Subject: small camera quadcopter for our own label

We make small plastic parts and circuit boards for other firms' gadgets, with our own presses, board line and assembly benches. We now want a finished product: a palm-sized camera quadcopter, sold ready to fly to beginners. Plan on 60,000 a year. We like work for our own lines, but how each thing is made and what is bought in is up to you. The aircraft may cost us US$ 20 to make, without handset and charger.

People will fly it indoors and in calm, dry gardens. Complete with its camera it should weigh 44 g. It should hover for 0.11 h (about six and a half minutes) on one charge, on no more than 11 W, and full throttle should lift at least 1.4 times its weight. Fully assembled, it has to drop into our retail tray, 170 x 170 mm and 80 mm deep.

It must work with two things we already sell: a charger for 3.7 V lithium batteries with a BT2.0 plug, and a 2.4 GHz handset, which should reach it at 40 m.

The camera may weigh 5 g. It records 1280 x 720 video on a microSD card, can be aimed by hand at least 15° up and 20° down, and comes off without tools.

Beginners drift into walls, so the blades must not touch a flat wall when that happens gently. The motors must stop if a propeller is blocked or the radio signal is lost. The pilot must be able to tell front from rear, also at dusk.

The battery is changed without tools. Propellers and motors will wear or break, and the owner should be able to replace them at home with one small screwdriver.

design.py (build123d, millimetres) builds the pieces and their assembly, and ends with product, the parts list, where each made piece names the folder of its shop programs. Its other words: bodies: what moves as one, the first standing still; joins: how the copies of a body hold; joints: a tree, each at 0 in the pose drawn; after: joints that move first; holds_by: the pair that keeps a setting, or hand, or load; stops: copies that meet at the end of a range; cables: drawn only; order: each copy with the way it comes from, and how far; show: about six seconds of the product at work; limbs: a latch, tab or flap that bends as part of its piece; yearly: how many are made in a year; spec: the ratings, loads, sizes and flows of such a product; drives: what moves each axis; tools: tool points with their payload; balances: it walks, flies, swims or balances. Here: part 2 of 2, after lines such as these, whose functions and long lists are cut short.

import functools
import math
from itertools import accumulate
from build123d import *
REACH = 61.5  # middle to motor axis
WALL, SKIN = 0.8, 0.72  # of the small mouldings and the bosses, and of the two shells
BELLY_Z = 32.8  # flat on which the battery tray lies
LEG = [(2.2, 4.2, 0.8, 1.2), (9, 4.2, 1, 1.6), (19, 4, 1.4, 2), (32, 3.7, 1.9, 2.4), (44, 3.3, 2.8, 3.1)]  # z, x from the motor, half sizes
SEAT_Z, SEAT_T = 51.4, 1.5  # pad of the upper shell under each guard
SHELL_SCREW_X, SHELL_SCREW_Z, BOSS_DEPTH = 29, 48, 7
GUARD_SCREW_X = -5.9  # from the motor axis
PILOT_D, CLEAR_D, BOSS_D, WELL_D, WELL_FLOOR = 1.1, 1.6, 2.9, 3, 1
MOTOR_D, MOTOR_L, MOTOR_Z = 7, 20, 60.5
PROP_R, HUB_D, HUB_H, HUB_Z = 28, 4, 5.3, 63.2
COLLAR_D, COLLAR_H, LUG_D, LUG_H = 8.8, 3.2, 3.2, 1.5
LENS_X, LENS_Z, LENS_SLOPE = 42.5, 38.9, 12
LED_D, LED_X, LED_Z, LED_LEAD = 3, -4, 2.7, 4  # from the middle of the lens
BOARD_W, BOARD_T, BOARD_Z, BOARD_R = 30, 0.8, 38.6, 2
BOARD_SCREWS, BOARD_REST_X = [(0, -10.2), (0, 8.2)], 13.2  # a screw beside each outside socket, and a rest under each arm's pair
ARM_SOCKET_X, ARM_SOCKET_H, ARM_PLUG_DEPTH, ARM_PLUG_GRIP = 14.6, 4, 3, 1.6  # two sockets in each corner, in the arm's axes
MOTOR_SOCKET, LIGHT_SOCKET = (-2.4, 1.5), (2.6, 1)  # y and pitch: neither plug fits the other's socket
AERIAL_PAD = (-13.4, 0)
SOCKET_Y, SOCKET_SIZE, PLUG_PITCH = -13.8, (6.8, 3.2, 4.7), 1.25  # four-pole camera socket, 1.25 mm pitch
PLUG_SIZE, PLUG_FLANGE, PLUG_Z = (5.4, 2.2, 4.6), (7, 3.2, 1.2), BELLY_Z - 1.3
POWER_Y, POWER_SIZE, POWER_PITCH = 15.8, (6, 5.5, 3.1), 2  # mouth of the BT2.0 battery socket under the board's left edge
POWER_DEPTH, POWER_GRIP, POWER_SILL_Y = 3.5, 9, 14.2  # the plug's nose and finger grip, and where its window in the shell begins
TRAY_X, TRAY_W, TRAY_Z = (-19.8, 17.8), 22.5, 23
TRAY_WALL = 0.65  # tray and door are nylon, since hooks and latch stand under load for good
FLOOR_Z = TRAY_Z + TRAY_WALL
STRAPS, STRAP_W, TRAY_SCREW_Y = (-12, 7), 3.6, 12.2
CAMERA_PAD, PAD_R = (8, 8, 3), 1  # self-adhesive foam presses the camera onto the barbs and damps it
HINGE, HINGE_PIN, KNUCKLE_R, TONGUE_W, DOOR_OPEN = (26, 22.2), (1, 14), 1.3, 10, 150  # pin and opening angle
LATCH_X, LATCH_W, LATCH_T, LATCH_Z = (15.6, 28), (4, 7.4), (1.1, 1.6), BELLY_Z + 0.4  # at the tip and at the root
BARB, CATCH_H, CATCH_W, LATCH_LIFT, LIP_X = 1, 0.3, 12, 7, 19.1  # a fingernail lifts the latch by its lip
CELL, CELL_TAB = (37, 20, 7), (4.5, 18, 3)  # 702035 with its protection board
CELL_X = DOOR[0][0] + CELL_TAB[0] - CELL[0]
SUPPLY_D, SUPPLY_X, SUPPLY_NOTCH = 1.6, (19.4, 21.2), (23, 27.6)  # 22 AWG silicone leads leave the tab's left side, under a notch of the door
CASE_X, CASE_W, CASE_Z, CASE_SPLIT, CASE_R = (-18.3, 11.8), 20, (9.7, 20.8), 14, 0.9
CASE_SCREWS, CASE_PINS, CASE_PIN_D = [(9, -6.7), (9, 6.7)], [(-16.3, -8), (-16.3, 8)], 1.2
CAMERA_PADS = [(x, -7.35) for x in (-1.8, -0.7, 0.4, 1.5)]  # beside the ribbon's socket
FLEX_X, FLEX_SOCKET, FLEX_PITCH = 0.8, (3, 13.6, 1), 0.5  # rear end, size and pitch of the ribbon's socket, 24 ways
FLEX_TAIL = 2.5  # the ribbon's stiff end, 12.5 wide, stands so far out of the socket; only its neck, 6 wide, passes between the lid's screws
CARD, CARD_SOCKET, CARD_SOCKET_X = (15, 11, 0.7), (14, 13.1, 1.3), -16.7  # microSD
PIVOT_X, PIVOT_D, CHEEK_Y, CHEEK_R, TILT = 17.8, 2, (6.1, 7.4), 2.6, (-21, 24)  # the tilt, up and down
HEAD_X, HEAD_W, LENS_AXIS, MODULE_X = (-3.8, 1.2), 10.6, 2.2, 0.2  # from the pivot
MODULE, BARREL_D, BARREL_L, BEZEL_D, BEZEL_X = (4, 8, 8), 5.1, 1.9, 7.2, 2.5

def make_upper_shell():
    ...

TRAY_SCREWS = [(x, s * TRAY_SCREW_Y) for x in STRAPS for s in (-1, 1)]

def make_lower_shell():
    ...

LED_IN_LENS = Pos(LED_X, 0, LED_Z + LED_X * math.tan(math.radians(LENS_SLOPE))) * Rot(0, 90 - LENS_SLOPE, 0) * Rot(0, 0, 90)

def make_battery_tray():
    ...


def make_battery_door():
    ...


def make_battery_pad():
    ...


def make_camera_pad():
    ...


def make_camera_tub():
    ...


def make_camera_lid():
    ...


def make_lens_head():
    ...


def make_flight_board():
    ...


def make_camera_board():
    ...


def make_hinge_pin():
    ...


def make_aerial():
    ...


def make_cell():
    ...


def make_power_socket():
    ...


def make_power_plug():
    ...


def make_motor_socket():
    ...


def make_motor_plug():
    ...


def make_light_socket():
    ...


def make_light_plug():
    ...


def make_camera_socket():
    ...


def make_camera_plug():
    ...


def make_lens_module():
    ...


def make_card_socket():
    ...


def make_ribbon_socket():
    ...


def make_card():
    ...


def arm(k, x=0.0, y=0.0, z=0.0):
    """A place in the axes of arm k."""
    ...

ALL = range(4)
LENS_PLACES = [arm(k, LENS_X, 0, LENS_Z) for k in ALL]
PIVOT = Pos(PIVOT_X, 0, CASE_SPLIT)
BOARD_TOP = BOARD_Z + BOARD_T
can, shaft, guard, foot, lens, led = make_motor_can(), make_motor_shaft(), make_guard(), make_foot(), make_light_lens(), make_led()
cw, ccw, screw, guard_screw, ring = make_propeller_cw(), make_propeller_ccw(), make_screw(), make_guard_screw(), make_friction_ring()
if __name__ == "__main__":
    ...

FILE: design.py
    motor_socket, motor_plug, light_socket, light_plug = make_motor_socket(), make_motor_plug(), make_light_socket(), make_light_plug()
    assembly = Compound(children=[
        make_lower_shell(),  # Lower shell-1
        make_upper_shell(),  # Upper shell-1
        *[arm(k, REACH, 0, MOTOR_Z) * can for k in ALL],  # Motor can
        *[arm(k, REACH, 0, MOTOR_Z) * shaft for k in ALL],  # Motor shaft
        arm(0, REACH, 0, HUB_Z) * Rot(0, 0, -55) * cw,  # Orange propeller CW-1
        arm(1, REACH, 0, HUB_Z) * Rot(0, 0, 35) * ccw,  # Black propeller CCW-1
        arm(2, REACH, 0, HUB_Z) * Rot(0, 0, -55) * cw,  # Black propeller CW-1
        arm(3, REACH, 0, HUB_Z) * Rot(0, 0, 35) * ccw,  # Orange propeller CCW-1
        *[arm(k, REACH, 0, SEAT_Z) * guard for k in ALL],  # Guard
        *[arm(k, REACH + GUARD_SCREW_X, 0, SEAT_Z + LUG_H) * guard_screw for k in ALL],  # Guard screw
        *[arm(k, REACH + LEG[0][1]) * foot for k in ALL],  # Foot
        *[place * lens for place in LENS_PLACES],  # Light lens
        *[LENS_PLACES[k] * LED_IN_LENS * led for k in (0, 3)],  # White LED
        *[LENS_PLACES[k] * LED_IN_LENS * led for k in (1, 2)],  # Red LED
        *[arm(k, SHELL_SCREW_X, 0, SHELL_SCREW_Z) * Rot(180, 0, 0) * screw for k in ALL],  # Shell screw
        Pos(0, 0, BOARD_Z) * make_flight_board(),  # Flight board-1
        *[Pos(x, y, BOARD_TOP) * screw for x, y in BOARD_SCREWS],  # Board screw
        Pos(*AERIAL_PAD, BOARD_TOP) * Rot(0, 0, 90) * make_aerial(),  # Aerial-1
        *[arm(k, ARM_SOCKET_X, MOTOR_SOCKET[0], BOARD_TOP) * motor_socket for k in ALL],  # Motor socket
        *[arm(k, ARM_SOCKET_X, MOTOR_SOCKET[0], BOARD_TOP + ARM_SOCKET_H) * motor_plug for k in ALL],  # Motor plug
        *[arm(k, ARM_SOCKET_X, LIGHT_SOCKET[0], BOARD_TOP) * light_socket for k in ALL],  # Light socket
        *[arm(k, ARM_SOCKET_X, LIGHT_SOCKET[0], BOARD_TOP + ARM_SOCKET_H) * light_plug for k in ALL],  # Light plug
        Pos(0, SOCKET_Y, BOARD_Z) * make_camera_socket(),  # Camera socket-1
        Pos(0, SOCKET_Y, PLUG_Z) * make_camera_plug(),  # Camera plug-1
        make_battery_tray(),  # Battery tray-1
        *[Pos(x, y, BELLY_Z + SKIN) * screw for x, y in TRAY_SCREWS],  # Tray screw
        make_battery_door(),  # Battery door-1
        Pos(HINGE[0], HINGE_PIN[1] / 2, HINGE[1]) * Rot(90, 0, 0) * make_hinge_pin(),  # Hinge pin-1
        Pos(TRAY_X[0] + TRAY_WALL + 0.2, 0, FLOOR_Z + CELL[2] / 2) * Rot(0, 90, 0) * make_battery_pad(),  # Battery pad-1
        Pos(CELL_X, 0, FLOOR_Z) * make_cell(),  # Cell-1
        Pos(0, POWER_Y, BOARD_Z) * make_power_socket(),  # Power socket-1
        Pos(0, POWER_Y, BOARD_Z) * make_power_plug(),  # Power plug-1
        Pos(sum(STRAPS) / 2, 0, TRAY_Z - CAMERA_PAD[2]) * make_camera_pad(),  # Camera pad-1
        make_camera_tub(),  # Camera tub-1
        make_camera_lid(),  # Camera lid-1
        *[Pos(x, y, CASE_SPLIT + WELL_FLOOR) * screw for x, y in CASE_SCREWS],  # Camera screw
        Pos(0, 0, CASE_SPLIT) * Rot(180, 0, 0) * make_camera_board(),  # Camera board-1
        Pos(CARD_SOCKET_X, 0, CASE_SPLIT) * make_card_socket(),  # Card socket-1
        Pos(FLEX_X, 0, CASE_SPLIT) * make_ribbon_socket(),  # Ribbon socket-1
        Pos(CARD_SOCKET_X + CARD_SOCKET[0] - 0.5, 0, CASE_SPLIT + 0.4) * make_card(),  # Memory card-1
        PIVOT * make_lens_head(),  # Lens head-1
        *[PIVOT * Pos(0, s * (HEAD_W / 2 + CHEEK_Y[0]) / 2, 0) * Rot(90, 0, 0) * ring for s in (-1, 1)],  # Friction ring
        PIVOT * Pos(MODULE_X, 0, LENS_AXIS) * make_lens_module(),  # Lens module-1
    ])


# ---- Wiring
def lead(d, colour, points, place=Location()):
    """A cable on the frame. points: x, y, z and, where it is set, the direction there."""
    spots = [(place * Pos(*p[:3])).position for p in points]
    ways = [Vector(p[3:]).rotate(Axis.Z, place.orientation.Z) if p[3:] else spots[k + 1] - spots[k - 1] for k, p in enumerate(points)]
    return {"d": d, "finish": f"{colour} plastic", "through": [["frame", list(p), list(w.normalized())] for p, w in zip(spots, ways)]}


PLUG_TOP = BOARD_TOP + ARM_SOCKET_H + ARM_PLUG_GRIP


def motor_lead(k, s, colour):
    y = MOTOR_SOCKET[0] + s * MOTOR_SOCKET[1] / 2
    return lead(0.7, colour, [(REACH + 1, s * 1.3, MOTOR_Z - MOTOR_L + 0.4, 0, 0, -1), (REACH - 1.6, s * 1.2, 38.3, -1, 0, 0), (REACH - 4.9, s * 2.1, 40.7),
                              (REACH - 8, s * 2.4, 43.6), (LENS_X, s * 2.4, 44.6), (SHELL_SCREW_X, s * 3.1, 45.4, -1, 0, 0.15), (23, s * 1.8 - 1.4, 47.6),
                              (ARM_SOCKET_X + 3.2, y, PLUG_TOP + 3.2, -1, 0, 0), (ARM_SOCKET_X, y, PLUG_TOP, 0, 0, -1)], arm(k))


def led_lead(k, s, colour):
    tip, y = (Pos(LENS_X, 0, LENS_Z) * LED_IN_LENS * Pos(1.25 * s, 0, -LED_LEAD)).position, LIGHT_SOCKET[0] + s * LIGHT_SOCKET[1] / 2
    return lead(0.5, colour, [(*tip, -1, 0, -0.2), (32, s * 2.2, 40), (SHELL_SCREW_X, s * 3.2, 40.8), (24, s * 2.1 + 1.2, 42.4), (20.4, y, PLUG_TOP, -0.5, 0, 1),
                              (ARM_SOCKET_X + 2.4, y, PLUG_TOP + 2.4, -1, 0, 0), (ARM_SOCKET_X, y, PLUG_TOP, 0, 0, -1)], arm(k))


def cell_lead(k, colour):
    """One of the cell's leads, about 40 long, in an open loop from the door's notch to the plug."""
    x, pin = SUPPLY_X[k], (0.5 - k) * POWER_PITCH
    start, end = Vector(x, CELL_TAB[1] / 2, FLOOR_Z + 0.3 + CELL_TAB[2] / 2), Vector(pin, POWER_Y + POWER_GRIP, BOARD_Z - POWER_SIZE[2] / 2)
    across, r = Vector(pin - x, 0, end.Z - start.Z).normalized(), 5.5 + 2 * k
    crest = end - across * r + Vector(0, r, 0)
    return lead(SUPPLY_D, colour, [(*start, 0, 1, 0), (x, TRAY_W / 2 + 2, start.Z, 0, 1, 0), (*crest, *across), (*end, 0, -1, 0)])


def camera_lead(k, colour, coil):
    (x, y), pin = CAMERA_PADS[k], (k - 1.5) * PLUG_PITCH
    return lead(0.7, colour, [(x, y, CASE_SPLIT, 0, 0, 1), (x, y - 2.3, CASE_SPLIT + 2.3, 0, -1, 0), (x, -CASE_W / 2 - 0.6, CASE_SPLIT + 2.3, 0, -1, 0), *coil,
                              (pin, SOCKET_Y, PLUG_Z - 2, 0, 0, 1), (pin, SOCKET_Y, PLUG_Z, 0, 0, 1)])


def ribbon():
    """The lens module's flat cable, with a bow in the case that gives the slack for the tilt."""
    x = FLEX_X + FLEX_SOCKET[0] + FLEX_TAIL
    cable = lead(0.2, "#b9772a", [(x - FLEX_TAIL, 0, CASE_SPLIT + 0.5, 1, 0, 0), (x, 0, CASE_SPLIT + 0.5, 1, 0, 0), (x + 1.2, 0, CASE_SPLIT + 2, 0, 0, 1),
                                  (x + 2.2, 0, CASE_SPLIT + 4.2, 1, 0, 0), (x + 3.2, 0, CASE_SPLIT + 3, 0, 0, -1), (CASE_X[1] - 0.4, 0, CASE_SPLIT + 1.6, 1, 0, 0)])
    cable["through"].append(["lens head", [PIVOT_X + MODULE_X - MODULE[0], 0, CASE_SPLIT + 1], [1, 0, 0]])
    return cable


# Rails: VBAT, 3.7 V from the 350 mAh cell (8.7 A, 17 A for 10 s; its protection board opens at 20 A and at 3 V), through 22 AWG leads and
#        the BT2.0 plug (9 A, 15 A for 10 s) to socket J1. 2.8 A in a hover, 7 A at full throttle, and 13.2 A at the most for the tenth of a second
#        in which four rotors start. The plug, outside on the left, is the switch: pulling it stops everything.
#        3.0 V, 150 mA, from the flight board's regulator, for controller, nine-axis sensor and radio.
#        3.3 V (processor and card), 2.8 V and 1.5 V (image sensor), 0.37 A in all at the most, from the camera board's regulators.
# Motors 1 to 4, 1.65 A each at full throttle and 3.2 A stalled: low-side transistors Q1 to Q4 (5 A) with flywheel diodes, sockets J4 to J7 (3.5 A),
#        a pair of leads in each arm. The controller reads the shunts R14 to R17, and stops the motors when one takes over its limit for 0.3 s:
#        a mean of 2 A at full throttle and 3.7 V, in proportion to the cell's voltage, which it reads at R4 and R5,
#        and at any throttle 62% of what a blocked motor takes there.
#        Plus, on pin 1 (VBAT), is red on the two clockwise motors and white on the two anticlockwise ones; blue and black go to the drains on pin 2.
# Lights, 10 mA each: transistors Q5 (front) and Q6 (rear), the light sockets D5 to D8, a pair of thin leads in each arm.
# Camera: socket J2 (VBAT, ground, video and still triggers), four leads to the camera board; a ribbon from its socket to the lens module.
# Radio: a quarter-wave wire on pad J3. The sensor is on the flight board. There are no brakes, encoders or fans.
cables = [
    *[motor_lead(k, s, colour) for k in ALL for s, colour in zip((-1, 1), ("white", "black") if k % 2 else ("red", "blue"))],
    *[led_lead(k, s, colour) for k in ALL for s, colour in ((1, "red"), (-1, "black"))],
    cell_lead(0, "red"), cell_lead(1, "black"),
    camera_lead(0, "#2b2b2b", [(-1.9, -13, 19), (-2.2, -12.6, 24)]),
    camera_lead(1, "#e0cf4a", [(-2.6, -13, 15.7), (-6.4, -13, 16.6), (-7.8, -12.8, 19.6), (-5.8, -12.9, 22.2), (-2.2, -13.6, 23), (-0.2, -13.8, 26)]),
    camera_lead(2, "#2fae8f", [(0.5, -13.2, 18.7), (-2.4, -14.8, 19.8), (-4, -15.2, 16.8), (-1.6, -15.2, 14.6), (0.7, -15.1, 17.6), (0.4, -15, 23), (0.4, -14.4, 26.6)]),
    camera_lead(3, "#d8402c", [(2.4, -15, 18.4), (-1.5, -17.2, 22.6), (-6.2, -16, 25.6), (-9.6, -15.4, 22), (-7.4, -14.6, 16.6), (-3.6, -14.2, 20.6), (1, -13.4, 24.6)]),
    ribbon(),
]

ROTORS = ["front left rotor", "rear left rotor", "rear right rotor", "front right rotor"]
PROPELLERS = ["Orange propeller CW-1", "Black propeller CCW-1", "Black propeller CW-1", "Orange propeller CCW-1"]
LEDS = ["White LED-1", "Red LED-1", "Red LED-2", "White LED-2"]
MOTOR = "coreless motor 7 x 20, shaft 1 x 6.5, 3.7 V, 1.65 A, 42000 rpm unloaded"
BLACK, SMOKE, ORANGE = "#17181a plastic", "#4a453b plastic", "#ff7a1e plastic"  # the camera case is smoky and lets some light through


def copies(name, count=4):
    return [f"{name}-{k + 1}" for k in range(count)]


ARM_SOCKETS, ARM_PLUGS = (copies(f"Motor {part}") + copies(f"Light {part}") for part in ("socket", "plug"))


def put(names, way=(0, 0, 1), travel=30):
    return {"put": names, "from": list(way), "travel": travel}


product = {
    "name": "Camera quadcopter",
    "yearly": 60000,
    "pieces": {
        "Upper shell": {"folder": "upper_shell", "material": "PP", "finish": "white plastic"},
        "Lower shell": {"folder": "lower_shell", "material": "PP", "finish": BLACK},
        "Battery tray": {"folder": "battery_tray", "material": "PA6", "finish": BLACK},
        "Battery door": {"folder": "battery_door", "material": "PA6", "finish": BLACK},
        "Battery pad": {"folder": "battery_pad", "material": "foam", "finish": "black foam"},
        "Camera pad": {"folder": "camera_pad", "material": "foam", "finish": "black foam"},
        "Guard": {"folder": "guard", "material": "PA6", "finish": BLACK},
        "Foot": {"folder": "foot", "material": "TPE", "finish": "black rubber"},
        "Light lens": {"folder": "light_lens", "material": "SAN", "finish": "#d9d8d0 plastic"},  # milky and translucent
        "Orange propeller CW": {"folder": "propeller_cw", "material": "PP", "finish": ORANGE},
        "Black propeller CW": {"folder": "propeller_cw", "material": "PP", "finish": BLACK},
        "Orange propeller CCW": {"folder": "propeller_ccw", "material": "PP", "finish": ORANGE},
        "Black propeller CCW": {"folder": "propeller_ccw", "material": "PP", "finish": BLACK},
        "Camera tub": {"folder": "camera_tub", "material": "PP", "finish": SMOKE},
        "Camera lid": {"folder": "camera_lid", "material": "PP", "finish": SMOKE},
        "Lens head": {"folder": "lens_head", "material": "ABS", "finish": BLACK},
        "Flight board": {"folder": "flight_board", "material": "FR4", "finish": "green plastic"},
        "Camera board": {"folder": "camera_board", "material": "FR4", "finish": "black plastic"},
        "Motor can": {"bought": MOTOR, "material": "steel, nickel plated", "finish": "nickel", "grams": 3.31},
        "Motor shaft": {"bought": MOTOR, "material": "stainless steel", "finish": "steel", "grams": 0.18},
        "Cell": {"bought": "lithium polymer pouch cell 702035, 3.7 V, 350 mAh, 25 C (50 C for 10 s), two leads 22 AWG, with a protection board that carries its thermistor",
                 "material": "foil pouch, lithium polymer", "finish": "silver foil", "grams": 8.8},
        "Power plug": {"bought": "battery plug BT2.0, 2 poles, 2.0 mm pitch, 9 A (15 A for 10 s), keyed", "material": "nylon", "finish": "white plastic", "grams": 0.2},
        "Power socket": {"bought": "angled board socket BT2.0, 2 poles, 2.0 mm pitch, 9 A (15 A for 10 s), keyed", "material": "nylon", "finish": "white plastic", "grams": 0.15},
        "Motor plug": {"bought": "crimp plug, 2 poles, 1.5 mm pitch, 3.5 A, keyed", "material": "nylon", "finish": "white plastic", "grams": 0.04},
        "Motor socket": {"bought": "board socket, 2 poles, 1.5 mm pitch, 3.5 A, keyed", "material": "nylon", "finish": "white plastic", "grams": 0.06},
        "Light plug": {"bought": "crimp plug, 2 poles, 1.0 mm pitch, 1 A, keyed", "material": "nylon", "finish": "white plastic", "grams": 0.02},
        "Light socket": {"bought": "board socket, 2 poles, 1.0 mm pitch, 1 A, keyed", "material": "nylon", "finish": "white plastic", "grams": 0.04},
        "Camera plug": {"bought": "crimp plug, 4 poles, 1.25 mm pitch, 1 A, keyed", "material": "nylon", "finish": "white plastic", "grams": 0.08},
        "Camera socket": {"bought": "board socket, 4 poles, 1.25 mm pitch, 1 A, keyed", "material": "nylon", "finish": "white plastic", "grams": 0.1},
        "White LED": {"bought": "LED 3", "finish": "clear"},
        "Red LED": {"bought": "LED 3", "finish": "red plastic"},
        "Lens module": {"bought": "camera module OV5640 with lens and 24-way ribbon, JPEG output at 1280 x 720, 8 x 8, 2.8 V", "material": "plastic and glass", "finish": "black plastic", "grams": 0.35},
        "Card socket": {"bought": "microSD card socket, push-push", "material": "stainless steel and plastic", "finish": "steel", "grams": 0.3},
        "Ribbon socket": {"bought": "flat cable socket, 24 ways, 0.5 mm pitch, 1 mm high", "material": "LCP", "finish": "black plastic", "grams": 0.06},
        "Memory card": {"bought": "microSD card 2 GB", "material": "plastic", "finish": "black plastic", "grams": 0.25},
        "Aerial": {"bought": "wire aerial 2.4 GHz, 0.6 x 31", "material": "tinned copper wire", "finish": "grey plastic", "grams": 0.04},
        "Friction ring": {"bought": "ORING 2x1"},
        "Hinge pin": {"bought": "centre-grooved pin 1 x 14", "material": "stainless steel", "finish": "steel", "grams": 0.09},
        "Guard screw": {"bought": "TAPPING 1.4x8", "finish": "blackened steel"},
        **{name: {"bought": "TAPPING 1.4x5", "finish": "blackened steel"} for name in ("Shell screw", "Board screw", "Tray screw", "Camera screw")},
    },
    "bodies": {  # a motor's winding and commutator turn with its shaft
        "frame": ["Lower shell-1"],
        **{rotor: [f"Motor shaft-{k + 1}", PROPELLERS[k]] for k, rotor in enumerate(ROTORS)},
        "door": ["Battery door-1"],
        "lens head": ["Lens head-1", "Lens module-1", *copies("Friction ring", 2)],
    },
    "joins": [
        *[[can, "Lower shell-1", "press"] for can in copies("Motor can")],
        *[[guard, can, "press"] for guard, can in zip(copies("Guard"), copies("Motor can"))],
        *[[prop, shaft, "press"] for prop, shaft in zip(PROPELLERS, copies("Motor shaft"))],
        *[[foot, "Lower shell-1", "press"] for foot in copies("Foot")],
        *[[led, lens, "glue"] for led, lens in zip(LEDS, copies("Light lens"))],
        ["Hinge pin-1", "Battery tray-1", "press"],
        ["Battery pad-1", "Battery tray-1", "glue"], ["Camera pad-1", "Battery tray-1", "glue"],  # self-adhesive
        ["Cell-1", "Battery tray-1", "rests"],  # it lies free in the bay, and the pad presses it against the shut door
        *[[part, "Flight board-1", "solder"] for part in ("Aerial-1", "Camera socket-1", "Power socket-1", *ARM_SOCKETS)],
        ["Card socket-1", "Camera board-1", "solder"], ["Ribbon socket-1", "Camera board-1", "solder"],
        # Plugs and card hold by the contact springs and latches of their sockets, and come out by hand
        ["Camera plug-1", "Camera socket-1", "press"], ["Power plug-1", "Power socket-1", "press"], ["Memory card-1", "Card socket-1", "press"],
        *[[plug, socket, "press"] for plug, socket in zip(ARM_PLUGS, ARM_SOCKETS)],
        ["Lens module-1", "Lens head-1", "glue"], ["Camera tub-1", "Battery tray-1", "snap"],
    ],
    "joints": [
        *[{"name": rotor, "type": "hinge", "on": "frame", "moves": rotor, "at": list(arm(k, REACH, 0, MOTOR_Z).position), "axis": [0, 0, 1 if k % 2 else -1]}
          for k, rotor in enumerate(ROTORS)],
        {"name": "lens tilt", "type": "hinge", "on": "frame", "moves": "lens head", "at": list(PIVOT.position), "axis": [0, 1, 0], "range": list(TILT),
         "holds_by": ["Friction ring-1", "Camera lid-1"]},
        {"name": "door", "type": "hinge", "on": "frame", "moves": "door", "at": [HINGE[0], 0, HINGE[1]], "axis": [0, 1, 0], "range": [0, DOOR_OPEN],
         "after": {"latch": LATCH_LIFT}, "holds_by": ["Battery door-1", "Battery tray-1"]},
    ],
    "limbs": [{"name": "latch", "of": "Battery door-1", "box": [[LATCH_X[0] - 0.2, -LATCH_W[1], BELLY_Z + CATCH_H - BARB - 0.05], [LATCH_X[1] - 0.5, LATCH_W[1], LATCH_Z + 4]],
               "at": [LATCH_X[1] - 0.5, 0, LATCH_Z + LATCH_T[1] / 2], "axis": [0, 1, 0], "range": [0, LATCH_LIFT]}],
    "stops": [
        {"joint": "lens tilt", "at": TILT[0], "between": ["Lens head-1", "Camera lid-1"]},
        {"joint": "lens tilt", "at": TILT[1], "between": ["Lens head-1", "Camera tub-1"]},
        {"joint": "door", "at": DOOR_OPEN, "between": ["Battery door-1", "Battery tray-1"]},
    ],
    # 0.82 mN m per A and 1.15 ohms. Hover: 12.6 gf a rotor at 15,200 rpm and 0.72 mN m. Full throttle: 23 gf at 20,500 rpm and 1.3 mN m,
    # and 20 gf as the cell sags. Stall: 2.6 mN m.
    "drives": [{"joint": rotor, "by": [f"Motor can-{k + 1}", f"Motor shaft-{k + 1}"], "rated": 0.0009, "peak": 0.0025, "speed": 126000, "brake": False}
               for k, rotor in enumerate(ROTORS)],
    "tools": [{"on": "Battery tray-1", "at": [0, 0, CASE_Z[1]], "payload_kg": 0.005}],
    "balances": True,
    "cables": cables,  # motors, lights and cell come with their plugs crimped on
    "order": [
        put(["Lower shell-1"]),
        put(copies("Light lens")), put(LEDS),
        *[put([f"Motor can-{k + 1}", f"Motor shaft-{k + 1}"]) for k in ALL],
        {"group": "bay", "steps": [put(["Battery tray-1"]), put(["Battery pad-1"], (1, 0, 0), 60), put(["Camera pad-1"], (0, 0, -1))]},
        put(["@bay"], (0, 0, -1), 40), put(copies("Tray screw")),
        {"group": "electronics", "steps": [put(["Flight board-1"]), put(["Camera socket-1", "Power socket-1"], (0, 0, -1)), put(["Aerial-1", *ARM_SOCKETS])]},
        put(["@electronics"]), put(copies("Board screw", 2)), put(ARM_PLUGS),
        put(["Upper shell-1"]), put(copies("Shell screw"), (0, 0, -1), 50),
        put(copies("Foot"), (0, 0, -1), 15),
        put(copies("Guard")), put(copies("Guard screw")), put(PROPELLERS),
        {"group": "recorder", "steps": [put(["Camera board-1"]), put(["Card socket-1", "Ribbon socket-1"])]},
        {"group": "head", "steps": [put(["Lens head-1"]), put(["Lens module-1"], (-1, 0, 0)),
                                    put(["Friction ring-1"], (0, -1, 0), 10), put(["Friction ring-2"], (0, 1, 0), 10)]},
        {"group": "camera", "steps": [put(["Camera tub-1"]), put(["@recorder"]), put(["@head"]), put(["Camera lid-1"]), put(copies("Camera screw", 2)),
                                      put(["Memory card-1"], (-1, 0, 0))]},
        put(["@camera"], (0, 0, -1), 40), put(["Camera plug-1"], (0, 0, -1), 40),
        put(["Cell-1"], (1, 0, 0), 100), put(["Battery door-1"], (1, 0, 0), 60), put(["Hinge pin-1"], (0, -1, 0), 60),
        put(["Power plug-1"], (0, 1, 0), 70),
    ],
    "show": [
        {"move": {"lens tilt": TILT[1]}, "seconds": 0.8},
        {"light": True, "seconds": 0.4},
        {"move": {rotor: 1080 for rotor in ROTORS}, "seconds": 1.5},
        {"move": {rotor: 5400 for rotor in ROTORS}, "seconds": 3, "steady": True},
        {"move": {"lens tilt": 0}, "seconds": 0.6},
    ],
    "spec": {"size": [150, 150, None], "grams": 44, "volts": 3.7, "watts": 11, "run_hours": 0.11},
}
